People who have lost a hand below the elbow need a myoelectric hand prosthesis: a five-fingered hand that obeys two electrodes on the forearm's skin. They use it all day to carry shopping, hold a key, a pen or a cup, point, and lay the hand flat. They must change grip without help from the other hand. The wrist is turned by hand and must then stay put. The hand comes off the forearm without tools.

This is an adult right hand. Battery, charger electronics and switch go into the wearer's own forearm socket. Daily life brings dust, sweat, splashes and knocks, but no immersion. No power adapter may ever be joined electrically to the electrodes.

The maker is a small prosthetics firm with machining and bench assembly. Its job suppliers cover casting, sheet metal, moulded and printed plastics, rubber, springs, coatings and circuit boards.

| Target | Value |
|---|---|
| Volume | 150 a year |
| Parts and assembly | about €4,500 |
| Mass with battery and electrodes | 560 g at most |
| Wrist end of palm to middle fingertip | 200 mm at most |
| Width across the knuckles | 100 mm at most |
| Forearm connection | M12 × 1.5 male stud |
| Supply | 7.4 V, 16 h of wear per charge |
| Empty hand, open to closed | 1.2 s at most |
| Lift at a straight fingertip | 0.45 kg |
| Lift at the thumb tip | 1.1 kg |
| Bag carried on four fingers, without power | 30 kg |
| Push on one straight finger's pad | 50 N |
| Lean on the thumb's pad | 100 N |
| Wrist rotation | at least 150° each way |

## Design

**1. Carrying is harder than moving**

A 30 kg bag is 294 N, or about 75 N a finger. Halfway along a 52 mm first segment that is 75 × 26 = 1.95 N m at the knuckle. Lifting 0.45 kg with a straight finger needs far less. The joints must therefore lock by themselves. That also spares the battery, because a held grip draws no motor current.

**2. Where the finger motors go**

- *In the fingers.* A drive with motor, screw and bearing reaches 77.5 mm behind its knuckle. Even if all 20 mm of spare length went into the first segment, it would be 72 mm long. This loses.
- *One palm drive for three fingers.* It saves two drives, about 80 g. But with the bag's handle out at the middle joints its screw would carry 3 × 730 N = 2.2 kN, more than a 12 mm thrust bearing bears. It also couples fingers that should close separately round an object.
- *One drive a finger, in the palm.* Chosen, at a cost in mass. The motors lie side by side and fan out with the fingers.

**3. A drive that holds a bag with the current off**

A cable drum can be driven backwards. It would need a brake, since 1.95 N m is 3.5 times the 0.56 N m that the motor gives continuously. A lead screw needs none: M3.5 × 0.6 has a lead angle of 3.5°, against a friction angle of about 8.5°.

- Motor: 12 mm coreless, 1.05 A × 1.7 mN m/A = 1.8 mN m. Through 36:1 at 80% that is 51 mN m, or about 155 N at the nut.
- Knuckle: the nut's link pulls on an 8 mm crank. The shortest arm is 5.35 mm, so 155 N gives 0.83 N m. About 0.56 is left after friction and return spring.
- Need: the middle joint moves too, so 0.45 kg asks 4.4 N × (82.5 + 1.18 × 30.5 mm) = 0.52 N m, plus 0.01 for the finger.
- Holding: the bag puts 1,950 / 5.35 = 365 N in the screw, or 730 N with the handle at the middle joint. An F6-12M thrust bearing (1.6 kN static) takes it, so no thrust reaches the gearhead.

**4. Fingers that curl with one motor and give when knocked**

A motor in each middle joint would add four motors, about 60 g. Instead a flat link crosses from a fixed pin near the knuckle to the middle joint and bends it 103.5° for 90° at the knuckle.

The drive link has a slot, so a knocked finger folds toward the palm without moving the nut. A spring round the crossed link opens it: 10 N × 3.4 mm = 34 N mm at the open finger, against about 15 N mm of weight and friction.

A push of 50 N on the straight pad puts 50 × 30.5 / 2.9 = 526 N in the crossed link, 190 MPa at its weakest eye. The knuckle stops on a 2.5 mm pin in an arc slot.

**5. A thumb that changes grip alone**

Tripod and key grips need the thumb in different places. A swing set by the other hand would be lighter but breaks the brief, so it is powered.

Flexion uses the finger drive again, with the motor inside the thumb. A fifth set of the same pieces costs less than a new drive. A lean of 100 N at 82 mm on a 6.8 mm arm is 1.2 kN, which sizes the screw, pins and bearing.

The swing has a 10 mm gearmotor across the palm and a 20:1 worm with a 5° lead, which locks. Because it locks, a sideways knock would land on its teeth, so a cone clutch slips at 2.4 N m.

**6. Getting the load to the wrist**

The chassis is milled 7075-T6: a 2 mm deck with two ribs, 3.2 × 17 mm, between the motors. If the bag pulls square to the forearm, 300 N × 106 mm = 32 N m at the heel, or 103 MPa in the plain ribs. Hole edges may see about 320 MPa, and the fingers' load may sag the frame by about 1.2 mm; both are estimates to be tested. The nylon covers are not counted on for this.

**7. A wrist that turns, locks and passes current**

A ring turns on the hand's hollow hub, in two polymer bushes. A disc spring presses it on an acetal washer with 515 N, so a 294 N bag doesn't lift it. An indexing plunger locks it every 30°. A plug-in slip ring in the hub carries supply and signals, so no wire twists. The cap with the M12 × 1.5 stud stays in the forearm, where medium threadlocker keeps it from turning out with the hand; with a thumb screw out, the hand unscrews from it.

**8. Making 150 a year**

- *Frames, housings, brackets:* milled 7075-T6. Cross holes are drilled in one set-up where they must line up.
- *Links:* laser-cut stainless spring steel, 1.5 mm, with reamed eyes.
- *Screws, pins, bushes, wrist parts:* turned; sliding steel is hardened.
- *Covers, cores, cases:* sintered PA12. Injection moulds would have to be paid off over 150 hands a year, and the cost aim rules them out. Sintering asks for even walls and ways out for powder.
- *Fingertips and gaiter:* pressed silicone; beads hold the four fingertips and the gaiter.
- *Bought:* gearmotors with encoders, thrust bearings, disc springs, slip ring, plunger, electrodes, switch and battery.

**9. Wires, dirt and the charger**

No wire runs along the four fingers. The thumb's leads cross its joints in a braided loop inside the gaiter. A foam comb and a gasket separate the open front of the palm from motors and board. The power switch changes over both battery poles: either the hand or the charger is connected, never both. The thermistor's leads bypass that switch, so the pack is bought with a thermistor insulated from its cells.

**10. Assembly and service**

1. Press in the bushes; build four fingers, each with its drive link and nut.
2. Slide each nut into its housing and pin the finger there. Fit screw, bearing, retainer and motor from behind. Screw the unit to the chassis; fit knuckle bar and comb.
3. Build the thumb with worm and clutch on its mount, and screw that on.
4. Fit the wrist and set its friction; fit the board and plug in the leads.
5. Fit thumb core, palm cover, thumb tip, gaiter and back cover.

With gaiter, covers, board and knuckle bar off, a finger comes out with its drive as one unit. Unscrewing the hand from its cap lays the friction nut open.

**11. Check against the brief**

- *Volume:* met; no process needs more than 150 a year.
- *Cost:* not costed; parts and assembly must be priced before release. The repeated drive, alike finger frames and sintered covers serve it.
- *Mass:* missed. The estimate is about 655 g with its wires; separate drives and a strong wrist are the price. Even one drive for three fingers would leave 655 − 80 = 575 g. Before release, 95 g must come out of drives, chassis and wrist together and their strength be worked out again, unless the buyer accepts 655 g.
- *Length, width:* met, 180 and 87 mm.
- *Stud, 7.4 V:* met.
- *16 h:* to be tested. Electronics at rest take about 0.4 Ah of the 0.65 Ah, leaving 0.25 Ah for movement.
- *Closing:* to be tested. 11.3 mm at 19 turns/s takes 1.0 s unloaded, 1.1 s at 6.5 V.
- *Fingertip lift:* to be tested. It needs 0.53 of the 0.56 N m, on motor data that still want checking.
- *Thumb lift:* to be tested. Flexion has no margin at 0.93 N m. The swing needs 10.8 N × 98 mm = 1.06 N m plus the thumb's weight, slightly over its rated 1.09, though under its 1.58 peak. A lift is short and the locked worm then holds it, so the peak counts; both motors' data must be checked.
- *30 kg, 50 N:* to be tested; the chassis decides the first.
- *100 N lean:* to be tested; the bearing has a margin of 1.3. Flexion has no overload relief, and a sideways push above about 24 N slips the clutch.
- *Wrist:* met, 175° each way.
- *Grip changes:* to be tested. Every joint that they need is powered, but choosing a grip by muscle signals rests on the controller's software.
- *Tool-free removal, adapter isolation:* met; the first rests on the threadlocker on the stud, the last on the switch and the pack's insulated thermistor.
- *Knocks:* to be tested. Fingers fold only toward the palm; what other knocks put into them, and into the thumb's flexion, has to be worked out first.
- *Dust, sweat, splashes:* to be tested. The finger joints are unsealed.
- *Other weak spots:* the return spring's fatigue margin is slim, so its wire must be resized or its life proved by cycling, and 0.01 mm of clutch wear costs 8% of its grip. A clutch that bears wear better is missed: two more disc springs would bring the loss under 6%, but take 1.55 mm where 0.2 mm is free. Springs, cone and mount have to be worked out again together.

The model doesn't yet have the 95 g taken out, nor a clutch that is less sensitive to wear.

design.py (build123d, millimetres) builds the pieces and their assembly, and ends with product, the parts list, where each made piece names the folder of its shop programs. Its other words: bodies: what moves as one, the first standing still; joins: how the copies of a body hold; joints: a tree, each at 0 in the pose drawn; flexible: thin and springy; stops: copies that meet at the end of a range; loops: pins that close a linkage; couples: gears, screws, belts and cables; springs: their two ends; order: each copy with the way it comes from, and how far; show: about six seconds of the product at work; beside: lies by the product; slings: cloth or cord fast to two bodies; bends: pressed aside as the other moves; yearly: how many are made in a year; spec: the ratings, loads, sizes and flows of such a product; drives: what moves each axis; tools: tool points with their payload; harnesses: wires and cables with their ends, holds and runs, cut to length. Part 1 of 4:

FILE: design.py
"""Myoelectric right hand prosthesis: four linkage fingers and a two-axis thumb, with its battery, charger, switch and electrodes."""
import math
from functools import cache
from itertools import accumulate

from build123d import *


LOW = (Align.CENTER, Align.CENTER, Align.MIN)
HIGH = (Align.CENTER, Align.CENTER, Align.MAX)
CUT = Mode.SUBTRACT


def polar(radius, angle, about=(0, 0)):
    return about[0] + radius * math.cos(math.radians(angle)), about[1] + radius * math.sin(math.radians(angle))


# ---- Fits
RUN = 0.04  # off a pin that turns in a reamed bush, whose bore closes 0.015 as it is pressed in
PRESS, PIN_PRESS = 0.02, 0.015  # on a bush and on a hardened pin, in an H7 hole
BUSH_LIP, BUSH_FLANGE_T = 0.5, 0.5  # a bush is pressed in until its flange seats
END_FLOAT = 0.12  # of a lead screw or the worm between its thrust faces
SINTER_GAP = 0.15  # a side, between sintered nylon and metal
STRETCH = 0.3  # a side, of silicone on what it grips

# ---- Finger. Its frame: origin on the knuckle axis, x toward the tip, z toward the palm side.
FINGERS = {"index": (-23, -90.5, -4), "middle": (0, -91, 0), "ring": (23, -90.5, 5.5), "little": (45.5, -89.5, 10)}  # knuckle x, y, splay
KNUCKLE_Z = 20.5
KNUCKLE_RANGE = 90
FIRST_LENGTH = 52
KNUCKLE_R = 8
KNUCKLE_PIN_D, KNUCKLE_BUSH_D = 3, 4.5
PIN_HEAD_D, PIN_HEAD_T = 5, 0.7
MIDDLE_PIN_D, MIDDLE_BUSH_D = 2, 4
LINK_PIN_D, LINK_HOLE_D, EYE_D = 2, 2.05, 4
DRIVE_PIN_D, DRIVE_HOLE_D = 2.5, 2.55  # at both ends of the drive link
MIDDLE_HEAD_D, MIDDLE_HEAD_T, MIDDLE_PIN_L = 3.4, 1.2, 13.2
CLIP_GROOVE, CLIP_D, CLIP_T, CLIP_PLAY = 1.5, 4, 0.4, 0.05  # DIN 6799 1.5
ANCHOR_PIN_D, ANCHOR_HOLE_D, ANCHOR_EYE_D = 2.5, 2.55, 4.4
LINK_T, LINK_SLOT = 1.5, 1.8
ROOT_W, ROOT_END = 11, 8.3
ROOT_HOLES, TANG_HOLE, ROOT_HOLE_D = [polar(5.3, angle) for angle in (105, 160)], (16.5, -1.6), 3.5  # save weight
TANG_W, TANG_END, TANG_BOTTOM, TANG_TOP, BRIDGE_Z = 7, 21, -4.7, 6, 0.9
TANG_PINS, FRAME_PIN_D, TANG_SLOT, TANG_RAMP = [(11.2, 3), (18, 3)], 2.5, TANG_W + 0.1, 7
STOP_SLOT_W = ANCHOR_PIN_D + 0.4
FRAME_W, CHANNEL_W, FRAME_TOP, FRAME_BOTTOM, FRAME_HUB_R = 10.6, 8.2, 5, -5.8, 3.8
CLIP_AT = MIDDLE_HEAD_T + FRAME_W + CLIP_PLAY
FRAME_HOLES, FRAME_HOLE_D = [(25, -0.4), (31.5, -0.4), (38, -0.4)], 5  # save weight
WEB_T, WEB_FROM, WEB_TO = 1, 13.5, 46
COVER_ROWS = [(8.4, 17, -8, 8, 3.8), (33, 14.6, -7.4, 6.9, 2.6), (58, 13.2, -7.1, 6.2, 2)]  # x, width, back, palm side, corner
COVER_HOLLOW = [(11.5, 14.2, -6.7, 6.6, 2.4), (31.5, 12.4, -6.2, 5.8, 1.5)]  # keeps its wall even
COVER_HUB_R, WINDOW_FROM, WINDOW_W = 5.1, 33, 7.4
SCOOP = (44.6, 3.3)  # room for the folded tip
CRANK_R, CRANK_ANGLE = 8, 45
ANCHOR_R, ANCHOR_ANGLE = 5, -36  # fixed pin of the crossed four-bar
LEVER_R, LEVER_ANGLE = 4.5, 47  # its pin on the middle knuckle: 103.5 degrees there for 90 at the knuckle
CRANK, ANCHOR, LEVER = polar(CRANK_R, CRANK_ANGLE), polar(ANCHOR_R, ANCHOR_ANGLE), polar(LEVER_R, LEVER_ANGLE)
COUPLER_L = math.dist(ANCHOR, (FIRST_LENGTH + LEVER[0], LEVER[1]))
COUPLER_ANGLE = math.degrees(math.asin((LEVER[1] - ANCHOR[1]) / COUPLER_L))
COUPLER_W, SHOULDER_W, SHOULDER_L = 2.8, 6.8, 2
SPRING_FROM, SPRING_FITTED, SPRING_FREE, SPRING_D, SPRING_WIRE, SPRING_COILS = 17, 23, 31.5, 6.8, 0.8, 14  # along the coupling link: 10 N open, 18 N closed
SPRING_PILOT_W, SPRING_PILOT_L = 4.6, 2  # centres the end coils on the link's shoulder
MIDDLE_W, MIDDLE_R, MIDDLE_TOP, MIDDLE_END = 8, 4.6, 5.6, 5.5
STEM_H, STEM_END, STEM_PIN_X = 4, 16, 10
TIP_LENGTHS = {"index": 33, "middle": 38.5, "ring": 33, "little": 28.5}
TIP_W, TIP_H, TIP_BEND, TIP_BEND_AT, TIP_SKIN = 13.8, 12.2, 20, 14, 1.2
TIP_CORE_WALL = 2  # beyond the stem
TIP_GROOVE, TIP_GROOVE_H = (18, 20), 0.8  # round the core, for the bead that keeps the tip on

# ---- Lead screw drive, in the finger's frame
SCREW_Z = 1
SCREW_D, SCREW_PITCH, SCREW_TIP, SCREW_END = 3.5, 0.6, -9.3, -42.8
BEARING_BORE, BEARING_D, BEARING_W, BEARING_AT = 6, 12, 4.5, -32  # an F6-12M thrust bearing (1.6 kN static) takes the grip: 1.2 kN with 100 N on the thumb
THRUST_WASHER_T, THRUST_SEAT_D, THREAD_END = 1.4, 6.01, -32.2
COLLAR_D, COLLAR_W, THRUST_SEAT_L = 9, 1.2, 1.7
JOURNAL_D, THRUST_BUSH_L, THRUST_FLANGE = 4, 3, 0.75  # a flanged bronze bush behind the collar takes a push or a knock
TONGUE_W, TONGUE_L, SHAFT_D = 1.2, 1.7, 3
NUT_BORE, NUT_L, NUT_PLAY, NUT_RELIEF_D, NUT_RELIEF_AT = 8, 11, 0.06, 3.2, (3.85, 3.75)  # bore, slot and thread are greased
LUG_W, LUG_SLOT, LUG_L, LUG_PIN_Z, LUG_TOP, LUG_FLOOR = 5, 5.1, 6.4, 6.6, 9, 3.4
NUT_STOP_X, NUT_STOP_L, OVERRUN = -12.5, 4, 0.4  # a pin in the housing's wall stops the nut so far past the open finger
DRIVE_LINK_L, DRIVE_LINK_W, RELIEF_W, LINK_ROOM_Z = 18, 4.8, 2.7, 10.1
STROKE = 2 * CRANK[0]
LUG_PIN_X = CRANK[0] - math.sqrt(DRIVE_LINK_L ** 2 - (LUG_PIN_Z - CRANK[1]) ** 2)
NUT_SHOULDER = NUT_STOP_X - LINK_PIN_D / 2 - OVERRUN - LUG_PIN_X
CLEVIS_W, CLEVIS_GAP, CLEVIS_FLOOR, CLEVIS_END = 17, 11.2, -8.4, -11
HOUSING_W, BARREL_D, HOUSING_BOTTOM, BLOCK_END, HOUSING_END, GUIDE_END = 13.2, 14, -8.5, -31, -42, -27
HOUSING_BEVEL, BEVEL_END, FOOT_POCKETS, FOOT_POCKET_W, FOOT_POCKET_H = 2, -14, [(-21.6, -9.8), (-29.8, -26.2)], 9.6, 4.6
FLANK_POCKET_AT, FLANK_POCKET = (-22.5, 1.2), (14, 7.6, 1.6)
SHIELD_T, SHIELD_W, SHIELD_Z, SHIELD_SLIT_Z = 0.2, 10.8, (-7, KNUCKLE_R), 3.1
FOOT_SCREWS = [(-24, -4.2), (-24, 4.2)]
LEAD_GROOVE_W, LEAD_GROOVE_H, LEAD_GROOVE_TO = 3, 2.8, -14
RETAINER_D, RETAINER_PITCH, RETAINER_RELIEF, FLANGE_FLATS, MOTOR_FACE = 12.5, 0.5, 1, 9, -46.5
MOTOR_D, MOTOR_L, GEARHEAD_L, ENCODER_D, ENCODER_L, NOSE_D, NOSE_L = 12, 31, 11, 9, 3, 6, 3.5
SET_SCREW, SET_SCREW_AT = (2.5, 3), 2  # it locks a gearhead's plain nose, so far from its face, once the leads point the right way
LEAD_OFF, TAB_W = 7.4, 6.2  # the leads leave a tab of the encoder, this far from the motor's axis
COLLAR_AT = BEARING_AT - BEARING_W
RETAINER_FACE = COLLAR_AT - COLLAR_W - END_FLOAT - THRUST_FLANGE
MOTOR_END = MOTOR_FACE - MOTOR_L

# ---- Thumb
SWING_AT = (-13.5, -23, 44)
THUMB_LEAN, SWING_RANGE, THUMB_RANGE, BRACKET_L = 10, 65, 80, 16
THUMB_CRANK, LOBE_R = polar(9, 90 - THUMB_RANGE / 2), 2.5
THUMB_LINK_L = math.dist((LUG_PIN_X, LUG_PIN_Z), THUMB_CRANK)
HUB_ENDS, BRACKET_SLOT_X, BRACKET_SLOT_Z = (0.7, THUMB_CRANK[1] + LOBE_R), 8.4, 3.9
# The clutch: four disc springs draw the wheel's greased cone into the bracket's hub with 660 N. It slips at 2.4 N m, and 0.01 of wear costs it 8%
CONE_D, CONE_ANGLE, CLUTCH_THREAD, CLUTCH_NUT, CLUTCH_SHIM = 6.5, 7.5, (6, 0.5), (10, 3), (12, 0.5)
CLUTCH_DISC, CLUTCH_DISCS, CLUTCH_FITTED, CONE_RESERVE = (12.5, 6.2, 0.7, 1), 4, 0.775, 0.6  # DIN 2093 A 12.5: outside, bore, thickness, free height
STOP_LUG_W, STOP_LUG, STOP_NOTCH_R = 4, [(2, -7), (5, -9), (9.3, -9), (9.3, -5), (7.5, -1)], 5.2
GEAR_MODULE, WHEEL_TEETH, WHEEL_W, WHEEL_BOSS_D, PRESSURE_ANGLE, BACKLASH = 0.7, 20, 5.4, 7, 20, 0.07
WORM_D, WORM_L, WORM_Y, WORM_CHAMFER, WORM_FLAT, WORM_TAIL_D = 8, 10, -12.7, 1.7, 1.5, 3  # one start, right-handed, 5 degrees: it locks itself
WORM_Z, WORM_LEAD, WORM_ROOM = -(WORM_D + GEAR_MODULE * WHEEL_TEETH) / 2, math.pi * GEAR_MODULE, (WORM_L + END_FLOAT) / 2 + THRUST_FLANGE
WHEEL_RIM_D, THROAT_R, CROWNING = 15.8, WORM_D / 2 - GEAR_MODULE, 0.005  # the wheel's teeth wrap round the worm
SWING_PIN_D, SWING_PIN_L, SWING_BORE, SWING_MOTOR = 4, 28, 4.05, (10, 38, 15)  # the motor's diameter and length, and its gearhead's length
MOUNT_X, MOUNT_Y, CHEEK_R, CHEEK_T = (-8.3, 12.3), (-19.2, 9.3), (6, 9.7), 3.2  # from the swing axis; the front cheek, then the rear one
MOUNT_WALL_Z, MOUNT_FLOOR, WORM_WINDOW_H = -6.6, -16.2, 13.2
WAIST_X, WAIST_FROM = (0.5, 9), -5
FOOT_X, FOOT_W, MOUNT_SCREWS_Y = -8.85, 5.2, (-4.6, 0.7, 6)
WORM_WINDOW_END = WORM_Y + WORM_Z - MOUNT_FLOOR
WHEEL_STEPS = [WORM_Y - y for y in (MOUNT_Y[1] - CHEEK_T - 0.1, 1.5, -HUB_ENDS[0] - CONE_RESERVE, MOUNT_Y[0] + CHEEK_T + 0.1)]  # both ends of its thread, the cone's small end, the front boss
CLAMP_SCREW, CLAMP_T, CLAMP_H, CLAMP_X, LEADS_D, LEADS_X, LEADS_SLANT = (6.8, -9), 4.8, 6, (-4, 9.8), 2.8, 1, 45
THUMB_SKIN, CUFF_AT, CUFF_L, CORE_FROM = 1.1, 47, 5, 31.2
PAD_HOLLOW_D, PAD_HOLLOW_Z, PAD_HOLLOW_ENDS = 10, 5, (73, 85)
THUMB_ROWS = [(CUFF_AT - CUFF_L, 9.2, -11.4, 10.2), (52, 9.2, -11.2, 10.2), (63, 9.3, -11, 10.3), (73, 9.8, -10.8, 12.8), (79, 10, -9.6, 15.2),
              (85, 8.8, -3.6, 16.2), (89, 6, 2.2, 14.8), (91, 2, 7.4, 11.4)]  # from the flexion axis: half width, back, pad side
BUSH_L = (ROOT_W - LINK_SLOT) / 2
SEAT_AT, SEAT_TILT = (-13, -28, 42.8), -20  # the gaiter's seat faces the middle of the swing
SEAT_HALF, SEAT_T, BEAD_W, BEAD_T, GAITER_WALL, CUFF_T, OVAL = (14.5, 18.8), 1.5, 1.3, 1.3, 1.1, 0.8, 2.6
GAITER_ROWS = [(-13.2, 47.3, -16, 21, -49.4, -7.2), (-13.9, 51.5, -13, 17.6, -46.5, -6), (-13.7, 56, -11, 14.6, -42, -7.8),
               (-13.1, 60.5, -8, 17.5, -44.6, -3), (-12.9, 64.5, -5, 16.3, -42, -2.4), (-12.3, 69, -2, 14.7, -38.4, -6),
               (-11.9, 74, 0, 16.2, -40, -2.4), (-10.3, 79.5, 3, 12.8, -36, -6.6), (-8.1, 84, 6, 12.5, -37, -5.2),
               (-6.2, 88.5, 9, 10.3, -34.4, -9.2), (-5.4, 91.5, 10, 10.7, -35.1, -9), (-4.8, 94.3, 10, 9.7, -33.7, -10.6),
               (-4.2, 97, 10, 10.3, -34.4, -10.3), (-3.7, 99.4, 10, 9.6, -33.6, -11.2)]  # middle x, z, tilt, half width, front, rear

# ---- Palm, in the product's frame
PALM_ROWS = [(-94, -28, 49, 6.5, 38, 4, 4, 21), (-87, -31, 52, 1.8, 39, 4, 4.5, 21), (-76, -31, 52, -0.3, 40, 4, 4.5, 21),
             (-55, -30.5, 50.5, -0.4, 43, 4, 4.5, 21), (-36, -30.5, 48, -0.4, 46, 4, 4.5, 22), (-23, -30, 44.5, -0.3, 48.5, 3.8, 3.9, 23),
             (-13, -30, 40.2, 0.3, 50.5, 3, 3.1, 25), (-2.5, -29.5, 27, 0.8, 52.8, 2.1, 2.1, 26.8)]  # y, left, right, back, palm side, fullness above and below, widest line
PALM_WALL, PARTING_Z, LIP_H, LIP_PLAY = 1.8, 20, 1.6, 0.2
PALM_FRONT, PALM_END = -76, PALM_ROWS[-1][0]
PAD_FRONT, PAD_SLOPE, PAD_END, PAD_T = (-74, 35), 9, -19, 2.6
PAD_EDGE, PAD_BEVEL = -21, 30
PAD_HOLLOW_X, PAD_HOLLOW_Y = (0, 32), (-52, -20)  # clear of the step, where the pad needs no more than the wall
MOUND_H, MOUND, MOUND_ROOM = 15, [(-19.4, 30.6, -35, 22.7), (-18, 19, -22, 22)], [(-13, 28, -32.3, 16), (-13, 17.8, -21, 16)]  # left, right, front and rear of its foot and its rim
STEP_LINE, STEP_H, STEP_FLANK = [(18, -78), (20, -62.5), (39, -53), (36, -31), (33, -19.5)], 1.3, 1.6
HEEL_STRIP, HEEL_STRIP_W, HEEL_STRIP_H = [(16, -12), (16, -4.4)], 2.8, 0.9
PAD_SEAM, PAD_SEAM_W, PAD_SEAM_H = [(17.5, -14.5), (33.5, -19.5)], 0.8, 0.5
CHASSIS_Z, RIB_TOP, SPINE_TOP = 10, 19, 27
DECK_Z = KNUCKLE_Z + HOUSING_BOTTOM
DECK = [(-30, -93), (11, -95), (51, -92), (51, -78), (49.1, -78), (46.8, -56), (-27.5, -56), (-28, -78), (-30, -78)]
SPINE_W, SPINES = 3.2, [[(-10.4, -58.4), (-8.65, -9)], [(30, -58.4), (23.2, -9)]]  # two deep ribs between the motors take the fingers' load to the wrist
SPINE_ROOT_W, SPINE_BLEND, SADDLE_FROM, HEEL_FILLET = 5.4, 9, -29.5, 6
HEEL, HEEL_WEB, HEEL_WEB_T = [(-19.5, -11), (25.1, -11), (24.7, -8.5), (20, -5), (-19.5, -5)], (FOOT_X + FOOT_W / 2, 2.5), 3.5
WEDGE_HOLES, WEDGE_HOLE_D = [(10.5, -70.6), (10.2, -64.4)], 5  # save weight
DECK_POCKETS, DECK_POCKET = [(0, -81), (22, -81)], (13.5, 19, 0.9)  # so do these
TOWER_W, TOWER_TOP = 7, 31  # two towers on the heel take the upper wrist screws
BAR_SCREWS, BAR_POST_D, BAR_TOP, BAR_REAR = [(-11, -76.6), (10.8, -76.6), (32.4, -76.6)], 5.6, 31.5, -72.5
BAR_UNDER, BAR_WALL_X = KNUCKLE_Z + KNUCKLE_R + 0.1, (-13.7, -15.2)
# The front of the palm, with the nuts' guides, drains at its open sides. A foam comb and a gasket, both squeezed by about 30%, shut it off from motors and board
COMB_Y, COMB_T, COMB_SQUEEZE = -58.5, 3, 0.4
COMB_RIM = [(-28.9, 9.8), (-29.4, 13), (-29.5, 21), (-28.8, 31.8), (-22, 35.4), (46.5, 35.4), (48.6, 32), (49.6, 27), (49.6, 13), (49.1, 9.8)]
GASKET_T, GASKET_FITTED, GASKET_INSIDE, LEDGE_T = 1, 0.7, (-25, 44.5, -91), 1.2
GASKET_RIM = [(-27.8, -57.5), (-28, -76), (-29.5, -79), (-29, -88), (-24, -93), (11, -94), (45, -92.3), (50, -88), (50.5, -79), (49, -76), (48, -57.5)]
PALM_POSTS, POST_FEET, POST_D = [(-10.7, -67), (31.1, -67), (19.5, -9.3)], (RIB_TOP, RIB_TOP, SPINE_TOP), 5.6
BACK_SCREWS = [(-11.5, -90.3), (34.3, -89.8), (-7.6, -8.2), (13.5, -8.2)]
BACK_SCREW_Z, BACK_POST_D, BACK_COLLAR_D = 6, 6.4, 3.8  # the heads of the back cover's screws, and their posts
BOARD_SCREWS, BOARD_GAP, BOARD_T = [(-11.3, -82.5), (33.3, -82.5), (-9.5, -52), (29, -52)], 1, 1
BOARD_BOX, BOARD_CORNER, DRIVER_HOLE_D = (-24, -85.5, 43.5, -38), 1, 4.5
BUTTON_AT, BUTTON_D, BUZZER_AT, SWITCH_H = (8, -60), 10, (36, -74.7), 1.6
VENT_D, VENT_T, VENT_Z = 11, 0.3, 4  # a membrane behind the sound holes
MOTOR_SOCKETS = {"thumb": -6.2, "index": -18, "middle": 5.6, "ring": 25.2, "little": 37, "swing": 38}  # x of each JST SH socket; the swing's is on the palm side
SIGNAL_SOCKET_X, SOCKET_Y, POWER_SOCKET_AT = 15.4, -41.3, (6.3, -49.3)
VOLTS, SIGNAL_NETS, ELECTRODE_NETS = 7.4, ["+3V3", "GND", "EMG1", "EMG2"], ["+3V3", "GND", "SKIN1", "+3V3", "GND", "SKIN2"]


def motor_nets(name):
    """A 2 A motor has two contacts and two wires for each pole."""
    poles = (1, 2) if name == "swing" else (1, 1, 2, 2)
    return [*[f"{name.upper()}_M{pole}" for pole in poles], "+3V3", "GND", f"{name.upper()}_A", f"{name.upper()}_B"]


# ---- Wrist. Its frame: z along the forearm, from the plate's outer face.
WRIST_AT, WRIST_D, WRIST_RANGE = (-3, 0, 26.8), 53, 175
PLATE_T, SPIGOT_D, SPIGOT_L = 2.5, 46, 2.5
WRIST_HUB_D, HUB_SHOULDER, WRIST_HUB_L, HUB_THREAD, HUB_THREAD_FROM, WRIST_BORE = 14, 19.5, 28.5, (12, 1), 21.3, 8
WRIST_SCREWS, WRIST_SCREW_D, WRIST_THREAD_L, WRIST_DOWEL = [(-9, 11.8), (9, 11.8), (-13, 0), (14.6, 0)], 4, 7.4, (1.5, 11.8)
RECESS_R, RECESS_TO, RECESS_H = 18.2, -8, 2.8
WASHER_BORE, WASHER_D, WASHER_T, WASHER_SINK = 27, 33.6, 1.5, 1.2
RING_FROM, RING_T, STEM_D, STEM_TOP, RING_THREAD_FROM, RING_END = WASHER_T - WASHER_SINK, 3.2, 29, 9.5, 14.5, 19
HOLLOW_R, HOLLOW_D, HOLLOW_END, HOLLOW_COUNT = 10.6, 3.8, RING_THREAD_FROM - 0.8, 14  # save weight, and end short of the thread
FLANGE_POCKET_R, FLANGE_POCKET_W, FLANGE_POCKET_H, FLANGE_POCKET_ARC = 21.6, 7.4, 2.2, (129, 303)  # so does this
LOCK_R, LOCK_ANGLE, LOCK_STEPS, LOCK_PIN_D, LOCK_STROKE = 20.8, 105, 12, 3, 4  # an indexing plunger under the ring locks the wrist every 30 degrees
LOCK_HOLE_D, LOCK_HOLE_H, LOCK_THREAD, LOCK_HEX, LOCK_KNOB = 3.1, 3.9, (6, 0.75), (8, 5), (11, 7)
RELEASE_ANGLE, RELEASE_AT, RELEASE_SCREW, RELEASE_HEAD, RELEASE_THREAD_L = 45, 12, (3, 4), (8, 2.5), 3.8  # a thumb screw keeps the hand from unscrewing
WRIST_BUSH_D, WRIST_BUSH_L, WRIST_FLANGE_D, WRIST_FLANGE_T = 16, 6, 22, 1  # ISO 3547 flanged bush
STOP_GROOVE_W, STOP_GROOVE_H, STOP_PIN_L = 2.5, 1.5, 4
STOP_REACH = WRIST_RANGE - math.degrees((STOP_GROOVE_W - LINK_PIN_D) / 2 / LOCK_R)
SHIM_D, SHIM_T = 18, 1  # DIN 988
DISC_D, DISC_BORE, DISC_T, DISC_FREE, DISC_FITTED = 25, 12.2, 0.7, 1.6, 1.15  # DIN 2093 C 25 at 515 N: a 30 kg bag doesn't lift it, and the unlocked wrist turns at 2.1 N m
ADJUSTER_L, ADJUSTER_T, ADJUSTER_BOSS_D, ADJUSTER_FLATS = 6.5, 2, 18, 16  # the retainer is a nut that sets the spring
ADJUSTER_AT = RING_END + WRIST_FLANGE_T + SHIM_T + DISC_FITTED
CAP_END, CAP_BEVEL, CAP_FLOOR, CAP_THREAD = 34.2, 2.5, 31, (27, 1)  # floor and thread
STUD_THREAD, STUD_L, STUD_RELIEF, STUD_BORE = (12, 1.5), 11, (9.8, 2), 6.5  # the M12 x 1.5 stud of terminal devices, for any standard wrist unit
SLIP_RING_D, SLIP_RING_ENDS, SOCKET_THREAD, SOCKET_THREAD_L, SOCKET_HEAD, SOCKET_HEAD_ROOM = 9, (2, 16), (10, 0.75), 3.8, (11, 2), 13.5
PLUG_PIN_D, PLUG_D, PLUG_THREAD, PLUG_THREAD_L, PLUG_COLLAR, PLUG_END = 5, 7.5, (7, 0.5), 3, (9, 2), CAP_END + STUD_L + 0.5

# ---- What later goes into the socket
MODULE_AT, MODULE_TURN, MODULE = (-106, 62), 12, (43, 23, 9)
MODULE_WALL, LID_T, LID_SCREWS = 1.5, 2, (37, 17)
LID_RECESS_X, LID_RECESS_D, LID_RECESS_H = 14, 10, 0.5
SIGNAL_BOARD, SIGNAL_BOARD_Z, SIGNAL_NOTCH = (39.4, 19.4), 2.2, 4.4
ELECTRODES, ELECTRODE = [(-199, 137, 14), (-146, 157, -50)], (27, 18, 8.5)
CONTACT, CONTACT_PITCH = (3.4, 15, 1.5), 8.5
SWITCH_AT, SWITCH_TURN, SWITCH_D, SWITCH_L, SWITCH_RIBS = (24.5, 86), -12, 23, 16, 16
SWITCH_LUGS = [(x, y) for y in (3, -3) for x in (-4.5, 0, 4.5)]  # of each pole: on, common, off
JACK_AT, JACK_D, JACK_L = (-3, 60), 10, 13  # a 5.5 x 2.1 jack for a 12 to 24 V adapter
CHARGER_AT, CHARGER_BOARD, CHARGER_ROOM, CHARGER_WALL, CHARGER_LEDGE = (-4, 103), (33, 18), (33, 18.4, 7), 1, 1.3
BATTERY_AT, BATTERY_TURN, BATTERY = (78, 195), -6, (16, 42, 26)


# ================================================================ Shared features
def bore(at, along, d, depth, mode=CUT):
    """A round hole, or with Mode.ADD a boss, in the part being built."""
    with Locations(Plane(at, z_dir=along)):
        Cylinder(d / 2, depth, align=LOW, mode=mode)


def cross_hole(spot, d):
    bore((spot[0], -20, spot[1]), (0, 1, 0), d, 40)


def bush_seats(seat, width):
    """A cross hole on the origin, with a counterbore for a bush's flange in each side."""
    cross_hole((0, 0), seat)
    for side in (-1, 1):
        bore((0, side * width / 2, 0), (0, -side, 0), seat + 2 * BUSH_LIP, BUSH_FLANGE_T)


def countersink(at, along, screw, depth):
    """Clearance hole and seat of an ISO 10642 screw whose head is flush with at."""
    bore(at, along, screw + 0.2, depth)
    with Locations(Plane(at, z_dir=along)):
        Cone(1.12 * screw, screw / 2, 0.62 * screw, align=LOW, mode=CUT)


def block(x, y, z, mode=Mode.ADD):
    """A box between pairs of coordinates."""
    with Locations((sum(x) / 2, sum(y) / 2, sum(z) / 2)):
        Box(abs(x[1] - x[0]), abs(y[1] - y[0]), abs(z[1] - z[0]), mode=mode)


def both(width):
    return -width / 2, width / 2


def outline(*corners, mode=Mode.ADD):
    """A polygon in the sketch being built, whichever way round its corners are listed."""
    area = sum(a[0] * b[1] - b[0] * a[1] for a, b in zip(corners, corners[1:] + corners[:1]))
    return Polygon(*(corners if area > 0 else corners[::-1]), align=None, mode=mode)


def turned(*profile):
    """Revolves (radius, z) corners about z."""
    with BuildPart() as p:
        with BuildSketch(Plane.XZ):
            outline(*profile)
        revolve(axis=Axis.Z)
    return p.part


def plain_ring(inside, outside, low, high):
    return turned((inside / 2, low), (outside / 2, low), (outside / 2, high), (inside / 2, high))


def nearest(sketch, *spots):
    return [sketch.vertices().sort_by_distance((*spot, 0))[0] for spot in spots]


def oval(plane, u0, u1, v0, v1, above=OVAL, below=None, mid=None, count=32, seam=235):
    """A full oval on a plane. Fullness 2 is an ellipse, 6 nearly square; mid is its widest line."""
    mid, fine = (v0 + v1) / 2 if mid is None else mid, []
    for k in range(1441):
        c, s = polar(1, seam + k / 4)
        power, high = (above, v1 - mid) if s > 0 else (below or above, v0 - mid)
        fine.append(((u0 + u1) / 2 + (u1 - u0) / 2 * math.copysign(abs(c) ** (2 / power), c), mid + high * abs(s) ** (2 / power)))
    run, points, i = [0, *accumulate(math.dist(a, b) for a, b in zip(fine, fine[1:]))], [], 0
    for k in range(count):
        while run[i + 1] < run[-1] * k / count:
            i += 1
        share = (run[-1] * k / count - run[i]) / (run[i + 1] - run[i])
        points.append(plane.from_local_coords(tuple(a + (b - a) * share for a, b in zip(fine[i], fine[i + 1]))))
    return Wire([Edge.make_spline(points, periodic=True, parameters=list(range(count + 1)))])


def even(rows, count, steps):
    """Rows at even steps, on curves that pass through the given ones without overshooting them."""
    rates = [[(v - u) / h for u, v in zip(a, b)] for a, b, h in zip(rows, rows[1:], steps)]
    slopes = [rates[0], *([2 * p * q / (p + q) if p * q > 0 else 0 for p, q in zip(a, b)] for a, b in zip(rates, rates[1:])), rates[-1]]
    out = []
    for i in range(count):
        s, k = i * sum(steps) / (count - 1), 0
        while k < len(steps) - 1 and s > steps[k]:
            s, k = s - steps[k], k + 1
        t, h = s / steps[k], steps[k]
        out.append([(1 + 2 * t) * (1 - t) ** 2 * a + t * (1 - t) ** 2 * h * p + t * t * (3 - 2 * t) * b + t * t * (t - 1) * h * q
                    for a, b, p, q in zip(rows[k], rows[k + 1], slopes[k], slopes[k + 1])])
    return out


def spans(rows, sizes):
    return [math.hypot(b[0] - a[0], max(abs(v - u) for u, v in zip(a[1:sizes + 1], b[1:sizes + 1]))) for a, b in zip(rows, rows[1:])]


def digit(rows, way=1):
    """A smooth finger end through rows of (x, half width, back, pad side)."""
    return Solid.make_loft([oval(Plane.YZ.offset(way * x), -half, half, z0, z1, count=16) for x, half, z0, z1 in even(rows, 16, spans(rows, 3))])


# ================================================================ Places
FINGER_AT = {name: Pos(x, y, KNUCKLE_Z) * Rot(0, 0, splay - 90) for name, (x, y, splay) in FINGERS.items()}
TIP_AT = {name: at * Pos(FIRST_LENGTH, 0, 0) for name, at in FINGER_AT.items()}
SWING = Pos(*SWING_AT)
THUMB_AT = SWING * Rot(0, THUMB_LEAN, 0) * Plane((0, 0, BRACKET_L), x_dir=(0, 0, -1), z_dir=(0, -1, 0)).location
DRIVE_AT = {**FINGER_AT, "thumb": THUMB_AT}
SEAT = Plane(Pos(*SEAT_AT) * Rot(0, SEAT_TILT, 0))
WRIST = Pos(*WRIST_AT) * Rot(-90, 0, 0)
LOCK_PLACE = WRIST * Rot(0, 0, LOCK_ANGLE) * Pos(LOCK_R, 0, RING_FROM + RING_T)
BOARD_PLACE = Pos(0, 0, CHASSIS_Z - BOARD_GAP) * Rot(0, 180, 0)
MODULE_PLACE = Pos(*MODULE_AT, 0) * Rot(0, 0, MODULE_TURN)
ELECTRODE_PLACES = [Pos(x, y, 0) * Rot(0, 0, turn) for x, y, turn in ELECTRODES]
SWITCH_PLACE = Pos(*SWITCH_AT, SWITCH_D / 2) * Rot(0, 0, SWITCH_TURN) * Rot(-90, 0, 0)
JACK_PLACE = Pos(*JACK_AT, JACK_D / 2) * Rot(90, 0, 0)
CHARGER_PLACE = Pos(*CHARGER_AT, CHARGER_WALL + CHARGER_LEDGE) * Rot(0, 0, 90)
BATTERY_PLACE = Pos(*BATTERY_AT, 0) * Rot(0, 0, BATTERY_TURN)


def across(spot, y):
    """Places a turned piece across a finger, from y toward +y."""
    return Pos(spot[0], y, spot[1]) * Rot(-90, 0, 0)


def on_screw(x):
    """Places a turned piece on the lead screw's axis, its z toward the knuckle."""
    return Pos(x, 0, SCREW_Z) * Rot(0, 90, 0)


def on_sleeve(y):
    """Places a turned piece on the swing axis, so far behind the bracket's hub, its z toward the wrist."""
    return THUMB_AT * Pos(BRACKET_L, 0, HUB_ENDS[0] - y) * Rot(180, 0, 0)


def on_worm(x):
    """Places a turned piece on the worm's axis, its z away from the motor."""
    return SWING * Pos(x, WORM_Y, WORM_Z) * Rot(0, -90, 0)


def in_slot(spot, toward):
    """Places a flat link in a finger's middle plane."""
    angle = math.degrees(math.atan2(toward[1] - spot[1], toward[0] - spot[0]))
    return Pos(spot[0], LINK_T / 2, spot[1]) * Rot(0, -angle, 0) * Rot(90, 0, 0)


# ================================================================ Finger
def stop_slot(travel):
    """The anchor pin runs in this slot, whose ends stop the joint."""
    with BuildSketch(Plane.XZ, mode=Mode.PRIVATE) as slot:
        with BuildLine(mode=Mode.PRIVATE):
            path = CenterArc((0, 0), ANCHOR_R, ANCHOR_ANGLE - 1, 2 - travel)
        SlotArc(path, STOP_SLOT_W)
    extrude(slot.sketch, amount=ROOT_W, both=True, mode=CUT)


def make_finger_root():
    seat = polar(SPRING_FROM, COUPLER_ANGLE, ANCHOR)
    lean = math.tan(math.radians(COUPLER_ANGLE))
    with BuildPart() as p:
        with BuildSketch(Plane.XZ) as head:
            Circle(KNUCKLE_R)
            outline((0, -KNUCKLE_R), (ROOT_END, -KNUCKLE_R), (ROOT_END, KNUCKLE_R), (0, KNUCKLE_R))
            fillet(nearest(head, (ROOT_END, KNUCKLE_R), (ROOT_END, -KNUCKLE_R)), 0.5)
        extrude(amount=ROOT_W / 2, both=True)
        with BuildSketch(Plane.XZ):  # the tang ends square to the spring
            outline((ROOT_END, TANG_BOTTOM), *[(seat[0] - (z - seat[1]) * lean, z) for z in (TANG_BOTTOM, TANG_TOP)], (ROOT_END, TANG_TOP))
        extrude(amount=TANG_W / 2, both=True)
        block((-KNUCKLE_R - 1, ROOT_END + 0.5), both(LINK_SLOT), both(20), CUT)
        block((0, TANG_END + 2), both(LINK_SLOT), (-10, BRIDGE_Z), CUT)
        stop_slot(KNUCKLE_RANGE)
        bush_seats(KNUCKLE_BUSH_D, ROOT_W)
        cross_hole(CRANK, DRIVE_PIN_D)
        for spot in TANG_PINS:
            cross_hole(spot, FRAME_PIN_D)
        for spot in (*ROOT_HOLES, TANG_HOLE):
            cross_hole(spot, ROOT_HOLE_D)
    return p.part


def make_finger_frame():
    with BuildPart() as p:
        with BuildSketch(Plane.XZ) as side:
            outline((ROOT_END + 0.1, FRAME_BOTTOM + 1), (ROOT_END + 1.1, FRAME_BOTTOM), (WEB_TO, FRAME_BOTTOM), polar(FRAME_HUB_R, -72, (FIRST_LENGTH, 0)),
                    polar(FRAME_HUB_R, 96, (FIRST_LENGTH, 0)), (SCOOP[0], SCOOP[1] - 0.2), (WINDOW_FROM + 3, FRAME_TOP), (TANG_END + TANG_RAMP, FRAME_TOP),
                    (TANG_END, TANG_TOP), (ROOT_END + 0.1, TANG_TOP))
            fillet(nearest(side, SCOOP), 6)
            with Locations((FIRST_LENGTH, 0)):
                Circle(FRAME_HUB_R)
        extrude(amount=FRAME_W / 2, both=True)
        block((0, 60), both(TANG_SLOT), (FRAME_BOTTOM + WEB_T, 10), CUT)
        with BuildSketch(Plane.XY.offset(FRAME_BOTTOM + WEB_T)):  # the walls stay thick beside the tang
            with Locations((TANG_END, 0)):
                RectangleRounded(FIRST_LENGTH, CHANNEL_W, 3.2, align=(Align.MIN, Align.CENTER))
        extrude(amount=20, mode=CUT)
        for ends, width in (((0, WEB_FROM), TANG_SLOT), ((WEB_TO, 60), CHANNEL_W)):
            block(ends, both(width), both(20), CUT)
        for spot in TANG_PINS:
            cross_hole(spot, FRAME_PIN_D)
        for spot in FRAME_HOLES:
            cross_hole(spot, FRAME_HOLE_D)
        cross_hole((FIRST_LENGTH, 0), MIDDLE_PIN_D)
    return p.part


def make_finger_cover():
    with BuildPart() as p:
        for rows, mode in ((COVER_ROWS, Mode.ADD), (COVER_HOLLOW, CUT)):
            for x, width, z0, z1, corner in rows:
                with BuildSketch(Plane.YZ.offset(x)):
                    with Locations((0, (z0 + z1) / 2)):
                        RectangleRounded(width, z1 - z0, corner)
            loft(mode=mode)
        with BuildSketch(Plane.XZ) as side:
            outline((0, -9), (WEB_TO - 4, -9), polar(COVER_HUB_R, -70, (FIRST_LENGTH, 0)), polar(COVER_HUB_R, 103, (FIRST_LENGTH, 0)), SCOOP, (SCOOP[0] - 5, 9), (0, 9))
            fillet(nearest(side, SCOOP), 1)
            with Locations((FIRST_LENGTH, 0)):
                Circle(COVER_HUB_R)
        extrude(amount=10, both=True, mode=Mode.INTERSECT)
        with BuildSketch(Plane.XZ):  # room for the frame
            floor, low, high = FRAME_BOTTOM - SINTER_GAP, FRAME_TOP + SINTER_GAP, TANG_TOP + SINTER_GAP
            outline((0, floor), (60, floor), (60, low), (TANG_END + TANG_RAMP, low), (TANG_END, high), (0, high))
        extrude(amount=FRAME_W / 2 + SINTER_GAP, both=True, mode=CUT)
        with BuildSketch(Plane.XZ):  # lead-in over the tang
            outline((ROOT_END, FRAME_BOTTOM - 0.8), (ROOT_END + 2, FRAME_BOTTOM), (ROOT_END + 2, TANG_TOP), (ROOT_END, TANG_TOP + 1.15))
        extrude(amount=CHANNEL_W / 2 + SINTER_GAP, both=True, mode=CUT)
        block((WINDOW_FROM, 60), both(WINDOW_W), (0, 10), CUT)
        block((WEB_TO + 0.5, 60), both(FRAME_W + 2 * SINTER_GAP), (-10, 0), CUT)
        cross_hole((FIRST_LENGTH, 0), MIDDLE_HEAD_D + 0.2)
        with BuildSketch(Plane.XZ):  # the pin's clip slides in from the back
            with Locations((FIRST_LENGTH, -COVER_HUB_R)):
                SlotCenterToCenter(2 * COVER_HUB_R, CLIP_D + 0.4, rotation=90)
        extrude(amount=-10, mode=CUT)
    return p.part


def make_middle_knuckle():
    with BuildPart() as p:
        with BuildSketch(Plane.XZ) as side:
            outline((-MIDDLE_R, -MIDDLE_R), (MIDDLE_END, -MIDDLE_R), (MIDDLE_END, -STEM_H / 2), (STEM_END, -STEM_H / 2), (STEM_END, STEM_H / 2),
                    (MIDDLE_END, STEM_H / 2), (MIDDLE_END, MIDDLE_TOP), (-MIDDLE_R, MIDDLE_TOP))
            fillet(nearest(side, (-MIDDLE_R, -MIDDLE_R), (-MIDDLE_R, MIDDLE_TOP)), MIDDLE_R)
            fillet(nearest(side, (MIDDLE_END, -STEM_H / 2), (MIDDLE_END, STEM_H / 2)), 1.6)
            chamfer(nearest(side, (STEM_END, -STEM_H / 2), (STEM_END, STEM_H / 2)), 0.5)
        extrude(amount=MIDDLE_W / 2, both=True)
        block((-10, MIDDLE_END + 0.6), both(LINK_SLOT), both(20), CUT)
        bush_seats(MIDDLE_BUSH_D, MIDDLE_W)
        for spot in (LEVER, (STEM_PIN_X, 0)):
            cross_hole(spot, LINK_PIN_D)
    return p.part


def tip_rows(length, inset):
    """A fingertip's rows, so far inside its skin: straight at first, then bent toward the palm, with a round end."""
    end = TIP_BEND_AT + (length - TIP_BEND_AT) * math.cos(math.radians(TIP_BEND))
    dome, rows = 6.5, []
    stations = [(MIDDLE_END, 0.98), (TIP_BEND_AT - 2, 1), (end - dome, 1)] + [(end - dome + (dome - inset) * math.sin(math.radians(a)), math.cos(math.radians(a))) for a in (25, 45, 62, 78)]
    for x, full in stations:
        rise = max(x - TIP_BEND_AT, 0) * math.tan(math.radians(TIP_BEND)) - 0.2
        high = (TIP_H / 2 - inset - 0.5 * (x > TIP_BEND_AT)) * full
        rows.append((x, (TIP_W / 2 - inset) * full, rise - high, rise + high))
    return rows


def grooved_digit(length, inset):
    with BuildPart() as ring:
        block(TIP_GROOVE, both(30), both(30))
        add(digit(tip_rows(length, inset + TIP_GROOVE_H)), mode=CUT)
    with BuildPart() as p:
        add(digit(tip_rows(length, inset)))
        add(ring.part, mode=CUT)
    return p.part


def tip_core(length):
    with BuildPart() as hollow:
        add(digit(tip_rows(length, TIP_SKIN + TIP_CORE_WALL)))
        block((0, STEM_END), both(30), both(30), CUT)
    with BuildPart() as p:
        add(grooved_digit(length, TIP_SKIN))
        add(hollow.part, mode=CUT)
        with BuildSketch(Plane.XZ):  # socket for the stem, with its lead-in
            half = STEM_H / 2 + SINTER_GAP
            outline((MIDDLE_END - 0.1, -half - 1.2), (MIDDLE_END + 1.2, -half), (STEM_END + 0.3, -half), (STEM_END + 0.3, half), (MIDDLE_END + 1.2, half), (MIDDLE_END - 0.1, half + 1.2))
        extrude(amount=MIDDLE_W / 2 + SINTER_GAP, both=True, mode=CUT)
        cross_hole((STEM_PIN_X, 0), LINK_PIN_D + 0.1)
    return p.part


def tip_skin(length):
    return digit(tip_rows(length, 0))


def tip_room(length):
    return grooved_digit(length, TIP_SKIN + STRETCH)


def tip(length):
    with BuildPart() as p:
        add(tip_skin(length))
        add(tip_room(length), mode=CUT)
    return p.part


def make_tip_core():
    return tip_core(TIP_LENGTHS["index"])


def make_long_tip_core():
    return tip_core(TIP_LENGTHS["middle"])


def make_short_tip_core():
    return tip_core(TIP_LENGTHS["little"])


def make_tip():
    return tip(TIP_LENGTHS["index"])


def make_long_tip():
    return tip(TIP_LENGTHS["middle"])


def make_short_tip():
    return tip(TIP_LENGTHS["little"])


def make_coupling_link():
    shoulder = SPRING_FROM + SPRING_FITTED
    with BuildPart() as p:
        with BuildSketch():
            with Locations((COUPLER_L / 2, 0)):
                Rectangle(COUPLER_L, COUPLER_W)
            with Locations((shoulder + SHOULDER_L / 2, 0)):
                RectangleRounded(SHOULDER_L, SHOULDER_W, 0.3)
                RectangleRounded(SPRING_PILOT_L + SHOULDER_L / 2, SPRING_PILOT_W, 0.8, align=(Align.MAX, Align.CENTER))
            for x, eye, hole in ((0, ANCHOR_EYE_D, ANCHOR_HOLE_D), (COUPLER_L, EYE_D, LINK_HOLE_D)):
                with Locations((x, 0)):
                    Circle(eye / 2)
                    Circle(hole / 2, mode=CUT)
        extrude(amount=LINK_T)
    return p.part


def drive_link(length, relief):
    with BuildPart() as p:
        with BuildSketch():
            with Locations((length / 2, 0)):
                SlotCenterToCenter(length, DRIVE_LINK_W)
            with Locations((length, 0)):
                Circle(DRIVE_HOLE_D / 2, mode=CUT)
            if relief:
                with Locations((relief / 2 + (RELIEF_W - DRIVE_HOLE_D) / 2, 0)):
                    SlotCenterToCenter(relief, RELIEF_W, mode=CUT)
            else:
                Circle(DRIVE_HOLE_D / 2, mode=CUT)
        extrude(amount=LINK_T)
    return p.part


def make_drive_link():
    """The nut pulls on the end of the slot; a knocked finger folds along it."""
    return drive_link(DRIVE_LINK_L, STROKE + 0.5)


def make_thumb_link():
    return drive_link(THUMB_LINK_L, 0)


def make_return_spring():
    with BuildPart() as p:
        Cylinder(SPRING_D / 2, SPRING_FITTED, align=LOW)
        Cylinder(SPRING_D / 2 - SPRING_WIRE, SPRING_FITTED, align=LOW, mode=CUT)
    return p.part


# Bore, seat and length of each bush, and its flange's lip and thickness
BUSHES = {"Knuckle bush": (KNUCKLE_PIN_D, KNUCKLE_BUSH_D, BUSH_L, BUSH_LIP - 0.05, BUSH_FLANGE_T),
          "Middle bush": (MIDDLE_PIN_D, MIDDLE_BUSH_D, (MIDDLE_W - LINK_SLOT) / 2, BUSH_LIP - 0.05, BUSH_FLANGE_T),
          "Thrust bush": (JOURNAL_D, NOSE_D, THRUST_BUSH_L, THRUST_FLANGE, THRUST_FLANGE),
          "Swing bush": (WORM_TAIL_D, NOSE_D, THRUST_BUSH_L, THRUST_FLANGE, THRUST_FLANGE)}


def bush(pin, seat, length, lip, flange):
    with BuildPart() as p:
        Cylinder((seat + PRESS) / 2, length, align=LOW)
        chamfer(p.edges().filter_by(GeomType.CIRCLE).sort_by(Axis.Z)[-1], 0.3)
        Cylinder(seat / 2 + lip, flange, align=LOW)
        Hole(pin / 2)
    return p.part


def make_knuckle_bush():
    return bush(*BUSHES["Knuckle bush"])


def make_middle_bush():
    return bush(*BUSHES["Middle bush"])


def make_thrust_bush():
    return bush(*BUSHES["Thrust bush"])


def make_swing_bush():
    return bush(*BUSHES["Swing bush"])

def knuckle_pin_profile():
    """Pressed into the cheek under its head; the rest is a running fit."""
    head, tight, free, cheek = PIN_HEAD_D / 2 - 0.1, (KNUCKLE_PIN_D + PIN_PRESS) / 2, (KNUCKLE_PIN_D - RUN) / 2, (CLEVIS_W - CLEVIS_GAP) / 2
    return [(free - 0.3, CLEVIS_W), (free, CLEVIS_W - 0.3), (free, cheek), (tight, cheek - 0.2), (tight, PIN_HEAD_T), (head, PIN_HEAD_T), (head, 0)]


def make_knuckle_pin():
    return turned((0, CLEVIS_W), *knuckle_pin_profile(), (0, 0))


def middle_pin_profile():
    """Pressed into the frame's wall up to its head, which carries the cover; a clip behind the other wall keeps it in."""
    head, tight, free, wall = MIDDLE_HEAD_D / 2, (MIDDLE_PIN_D + PIN_PRESS) / 2, (MIDDLE_PIN_D - RUN) / 2, MIDDLE_HEAD_T + (FRAME_W - CHANNEL_W) / 2
    return [(free - 0.2, MIDDLE_PIN_L), (free, MIDDLE_PIN_L - 0.2), (free, wall + 0.1), (tight, wall - 0.1), (tight, MIDDLE_HEAD_T), (head, MIDDLE_HEAD_T), (head, 0)]


def make_middle_pin():
    with BuildPart() as p:
        add(turned((0, MIDDLE_PIN_L), *middle_pin_profile(), (0, 0)))
        add(plain_ring(CLIP_GROOVE, CLIP_D, CLIP_AT, CLIP_AT + CLIP_T + CLIP_PLAY), mode=CUT)
    return p.part


def anchor_pin_profile():
    """Its tapered nose finds the coupling link's eye by hand; only its last step is pressed, flush into one cheek."""
    tight, free, cheek = (ANCHOR_PIN_D + PIN_PRESS) / 2, (ANCHOR_PIN_D - RUN / 2) / 2, (CLEVIS_W - CLEVIS_GAP) / 2
    return [(free - 0.6, CLEVIS_W), (free, CLEVIS_W - 1.2), (free, cheek), (tight, cheek - 0.2), (tight, 0)]


def make_anchor_pin():
    return turned((0, CLEVIS_W), *anchor_pin_profile(), (0, 0))


# ================================================================ Drive
def make_drive_housing():
    wide, slim = CLEVIS_W / 2, HOUSING_W / 2
    with BuildPart() as p:
        with BuildSketch(Plane.XZ):
            Circle(KNUCKLE_R)
            outline((BLOCK_END, HOUSING_BOTTOM), (-4, HOUSING_BOTTOM), polar(KNUCKLE_R, -83, (0, 0)), (0, KNUCKLE_R), (BLOCK_END, KNUCKLE_R))
        extrude(amount=wide, both=True)
        with BuildSketch():
            outline((BLOCK_END, -slim), (CLEVIS_END, -slim), (CLEVIS_END, -wide - 3), (10, -wide - 3), (10, wide + 3), (CLEVIS_END, wide + 3), (CLEVIS_END, slim), (BLOCK_END, slim))
        extrude(amount=10, both=True, mode=Mode.INTERSECT)
        for side in (-1, 1):  # bevels along the top, which run out in the cutter's cone
            with BuildSketch(Plane.YZ.offset(BEVEL_END)):
                outline((side * slim, KNUCKLE_R - HOUSING_BEVEL), (side * slim, KNUCKLE_R), (side * (slim - HOUSING_BEVEL), KNUCKLE_R))
            extrude(amount=BLOCK_END - BEVEL_END, mode=CUT)
            with Locations((BEVEL_END, side * (slim + 0.6), KNUCKLE_R)):
                Cone(0, HOUSING_BEVEL + 0.6, HOUSING_BEVEL + 0.6, align=HIGH, mode=CUT)
        bore((BLOCK_END, 0, SCREW_Z), (-1, 0, 0), BARREL_D, BLOCK_END - HOUSING_END, Mode.ADD)
        block((CLEVIS_FLOOR, 10), both(CLEVIS_GAP), both(20), CUT)
        bore((HOUSING_END, 0, SCREW_Z), (1, 0, 0), NUT_BORE, CLEVIS_FLOOR - HOUSING_END)
        bore((HOUSING_END, 0, SCREW_Z), (1, 0, 0), BEARING_D, BEARING_AT - HOUSING_END)
        bore((HOUSING_END, 0, SCREW_Z), (1, 0, 0), RETAINER_D, RETAINER_FACE + 0.2 - HOUSING_END)
        with BuildSketch(Plane.XY.offset(SCREW_Z)):  # guide slot of the nut's lug
            SlotCenterToCenter(-2 * GUIDE_END, LUG_SLOT)
        extrude(amount=10, mode=CUT)
        with BuildSketch(Plane.XY.offset(HOUSING_BOTTOM)):  # takes the motor's leads in the thumb
            with Locations((BLOCK_END, 0)):
                SlotCenterToCenter(2 * (LEAD_GROOVE_TO - BLOCK_END), LEAD_GROOVE_W)
        extrude(amount=LEAD_GROOVE_H, mode=CUT)
        with BuildSketch(Plane.XY.offset(HOUSING_BOTTOM)):  # these save weight
            for start, end in FOOT_POCKETS:
                with Locations(((start + end) / 2, 0)):
                    RectangleRounded(end - start, FOOT_POCKET_W, 1.6)
        extrude(amount=FOOT_POCKET_H, mode=CUT)
        for side in (-1, 1):  # so do these
            with BuildSketch(Plane.XZ.offset(side * slim)):
                with Locations(FLANK_POCKET_AT):
                    RectangleRounded(*FLANK_POCKET[:2], 2.2)
            extrude(amount=-side * FLANK_POCKET[2], mode=CUT)
        for x, y in FOOT_SCREWS:
            bore((x, y, HOUSING_BOTTOM), (0, 0, 1), 2, 4.7)
            bore((x, y, HOUSING_BOTTOM), (0, 0, 1), 1.6, 5.4)
        cross_hole((0, 0), KNUCKLE_PIN_D)
        bore((0, -wide, 0), (0, 1, 0), PIN_HEAD_D, PIN_HEAD_T)
        cross_hole(ANCHOR, ANCHOR_PIN_D)
        bore((NUT_STOP_X, -slim, SCREW_Z), (0, 1, 0), LINK_PIN_D, slim)
    return p.part


def make_bore_shield():
    """A film on the floor of the clevis. It shuts the nut's bore against grit, and its slit wipes the link."""
    with BuildPart() as p:
        block(both(SHIELD_W), SHIELD_Z, (0, SHIELD_T))
        block(both(LINK_T + 0.2), (SHIELD_SLIT_Z, SHIELD_Z[1]), (0, SHIELD_T), CUT)
    return p.part


def make_drive_nut():
    """Origin on the thread's axis, under the lug's pin."""
    with BuildPart() as p:
        bore((LUG_L / 2, 0, 0), (-1, 0, 0), NUT_BORE - NUT_PLAY, NUT_L, Mode.ADD)
        block(both(LUG_L), both(LUG_W), (0, LUG_TOP - SCREW_Z))
        for side in (-1, 1):  # reliefs where the lug meets the barrel, clear of the guide slot's edges
            bore((LUG_L / 2, side * NUT_RELIEF_AT[0], NUT_RELIEF_AT[1]), (-1, 0, 0), NUT_RELIEF_D, NUT_L)
        block((NUT_SHOULDER, LUG_L), (-LUG_W / 2, -NUT_BORE), both(NUT_BORE), CUT)  # the end of this flat meets the stop pin
        block(both(20), both(LINK_SLOT), (LUG_FLOOR - SCREW_Z, 10), CUT)
        bore((LUG_L / 2, 0, 0), (-1, 0, 0), SCREW_D, NUT_L)
        cross_hole((0, LUG_PIN_Z - SCREW_Z), DRIVE_PIN_D)
    return p.part


def make_lead_screw():
    """M3.5 x 0.6, hardened, with a ground n5 seat for the thrust bearing and a ground journal for the bush; its z is the finger's x."""
    r, seat, journal, before, behind = SCREW_D / 2, THRUST_SEAT_D / 2, (JOURNAL_D - RUN) / 2, COLLAR_AT + THRUST_SEAT_L, COLLAR_AT - COLLAR_W
    with BuildPart() as p:
        add(turned((0, SCREW_TIP), (r - 0.4, SCREW_TIP), (r, SCREW_TIP - 0.4), (r, before + 0.8), (seat, before), (seat, COLLAR_AT),
                   (COLLAR_D / 2, COLLAR_AT), (COLLAR_D / 2, behind), (journal, behind), (journal, SCREW_END + 0.3), (journal - 0.3, SCREW_END), (0, SCREW_END)))
        block(both(10), both(TONGUE_W), (SCREW_END, SCREW_END + TONGUE_L + 0.3), CUT)
    return p.part


def make_bearing_retainer():
    """M12.5 x 0.5. Its flange is tightened on the housing's end, which leaves the screw its end float; one bore takes the thrust bush and the gearhead's nose."""
    r, relief = RETAINER_D / 2, HOUSING_END + RETAINER_RELIEF
    with BuildPart() as p:
        add(turned((NOSE_D / 2, RETAINER_FACE), (r - 0.3, RETAINER_FACE), (r, RETAINER_FACE - 0.3), (r, relief), (r - 0.4, relief), (r - 0.4, HOUSING_END),
                   (BARREL_D / 2, HOUSING_END), (BARREL_D / 2, MOTOR_FACE), (NOSE_D / 2, MOTOR_FACE)))
        for side in (-1, 1):
            block(both(20), (side * FLANGE_FLATS / 2, side * 10), (MOTOR_FACE, HOUSING_END - 1), CUT)
        bore((0, 0, MOTOR_FACE + SET_SCREW_AT), (-1, 0, 0), SET_SCREW[0], BARREL_D)
    return p.part


def gearmotor_case(d, length, gearhead, shaft):
    """Nose, gearhead, coreless motor and encoder; origin on the gearhead's face."""
    r, nose = d / 2, (NOSE_D - RUN / 2) / 2
    with BuildPart() as p:
        add(turned((0, NOSE_L), (nose - 0.3, NOSE_L), (nose, NOSE_L - 0.3), (nose, 0), (r, 0), (r, -gearhead), (r - 0.3, -gearhead - 0.3), (r, -gearhead - 0.6),
                   (r, ENCODER_L - length), (ENCODER_D / 2, ENCODER_L - length), (ENCODER_D / 2, -length), (0, -length)))
        bore((0, 0, NOSE_L), (0, 0, -1), shaft + 0.1, NOSE_L + 3)
    return p.part


def make_gearmotor():
    """The leads leave a tab of the encoder toward the nose."""
    with BuildPart() as p:
        add(gearmotor_case(MOTOR_D, MOTOR_L, GEARHEAD_L, SHAFT_D))
        block((0, LEAD_OFF + 0.6), both(TAB_W), (-MOTOR_L + 1, -MOTOR_L + ENCODER_L))
    return p.part


def make_gearmotor_shaft():
    shoulder = SCREW_END - MOTOR_FACE - 0.3
    with BuildPart() as p:
        bore((0, 0, -2.95), (0, 0, 1), SHAFT_D, 2.95 + shoulder + 0.3 + TONGUE_L, Mode.ADD)
        for side in (-1, 1):
            block(both(5), (side * (TONGUE_W - 0.05) / 2, side * 3), (shoulder, 10), CUT)
    return p.part


def make_thrust_shaft_washer():
    inner, outer, cage = BEARING_BORE / 2, BEARING_D / 2 - 0.1, BEARING_W - THRUST_WASHER_T
    return turned((inner, 0), (outer, 0), (outer, THRUST_WASHER_T), (outer - 0.3, THRUST_WASHER_T), (outer - 0.3, cage), (inner + 0.4, cage), (inner + 0.4, THRUST_WASHER_T), (inner, THRUST_WASHER_T))


def make_thrust_housing_washer():
    return plain_ring(BEARING_BORE + 0.2, BEARING_D, BEARING_W - THRUST_WASHER_T, BEARING_W)


# ================================================================ Thumb
def cone_radius(height):
    """Of the clutch's cone, so far from the hub's rear face."""
    return CONE_D / 2 + height * math.tan(math.radians(CONE_ANGLE))


def make_swing_bracket():
    """In the thumb's frame: it takes the place of a finger root. Its hub on the swing axis is the clutch's cup, and the lug behind it stops the swing."""
    rear, front = HUB_ENDS
    with BuildPart() as p:
        with BuildSketch(Plane.XZ) as side:
            Circle(KNUCKLE_R)
            outline((THUMB_CRANK[0], rear), (BRACKET_L, rear), (BRACKET_L, front), (THUMB_CRANK[0], front))
            with Locations(THUMB_CRANK):
                Circle(LOBE_R)
            fillet(nearest(side, (KNUCKLE_R, rear), polar(KNUCKLE_R, 66)), 1.6)
        extrude(amount=ROOT_W / 2, both=True)
        bore((BRACKET_L, 0, rear), (0, 0, 1), ROOT_W, front - rear, Mode.ADD)
        with BuildSketch(Plane.XZ):
            outline(*STOP_LUG)
        extrude(amount=STOP_LUG_W / 2, both=True)
        with BuildSketch(Plane.XY.offset(BRACKET_SLOT_Z)):
            SlotCenterToCenter(2 * BRACKET_SLOT_X, LINK_SLOT)
        extrude(amount=front, mode=CUT)
        stop_slot(THUMB_RANGE)
        bush_seats(KNUCKLE_BUSH_D, ROOT_W)
        cross_hole(THUMB_CRANK, DRIVE_PIN_D)
        for spot in ROOT_HOLES:
            cross_hole(spot, ROOT_HOLE_D)
        with Locations((BRACKET_L, 0, rear)):
            Cone(cone_radius(0), cone_radius(front - rear), front - rear, align=LOW, mode=CUT)
    return p.part
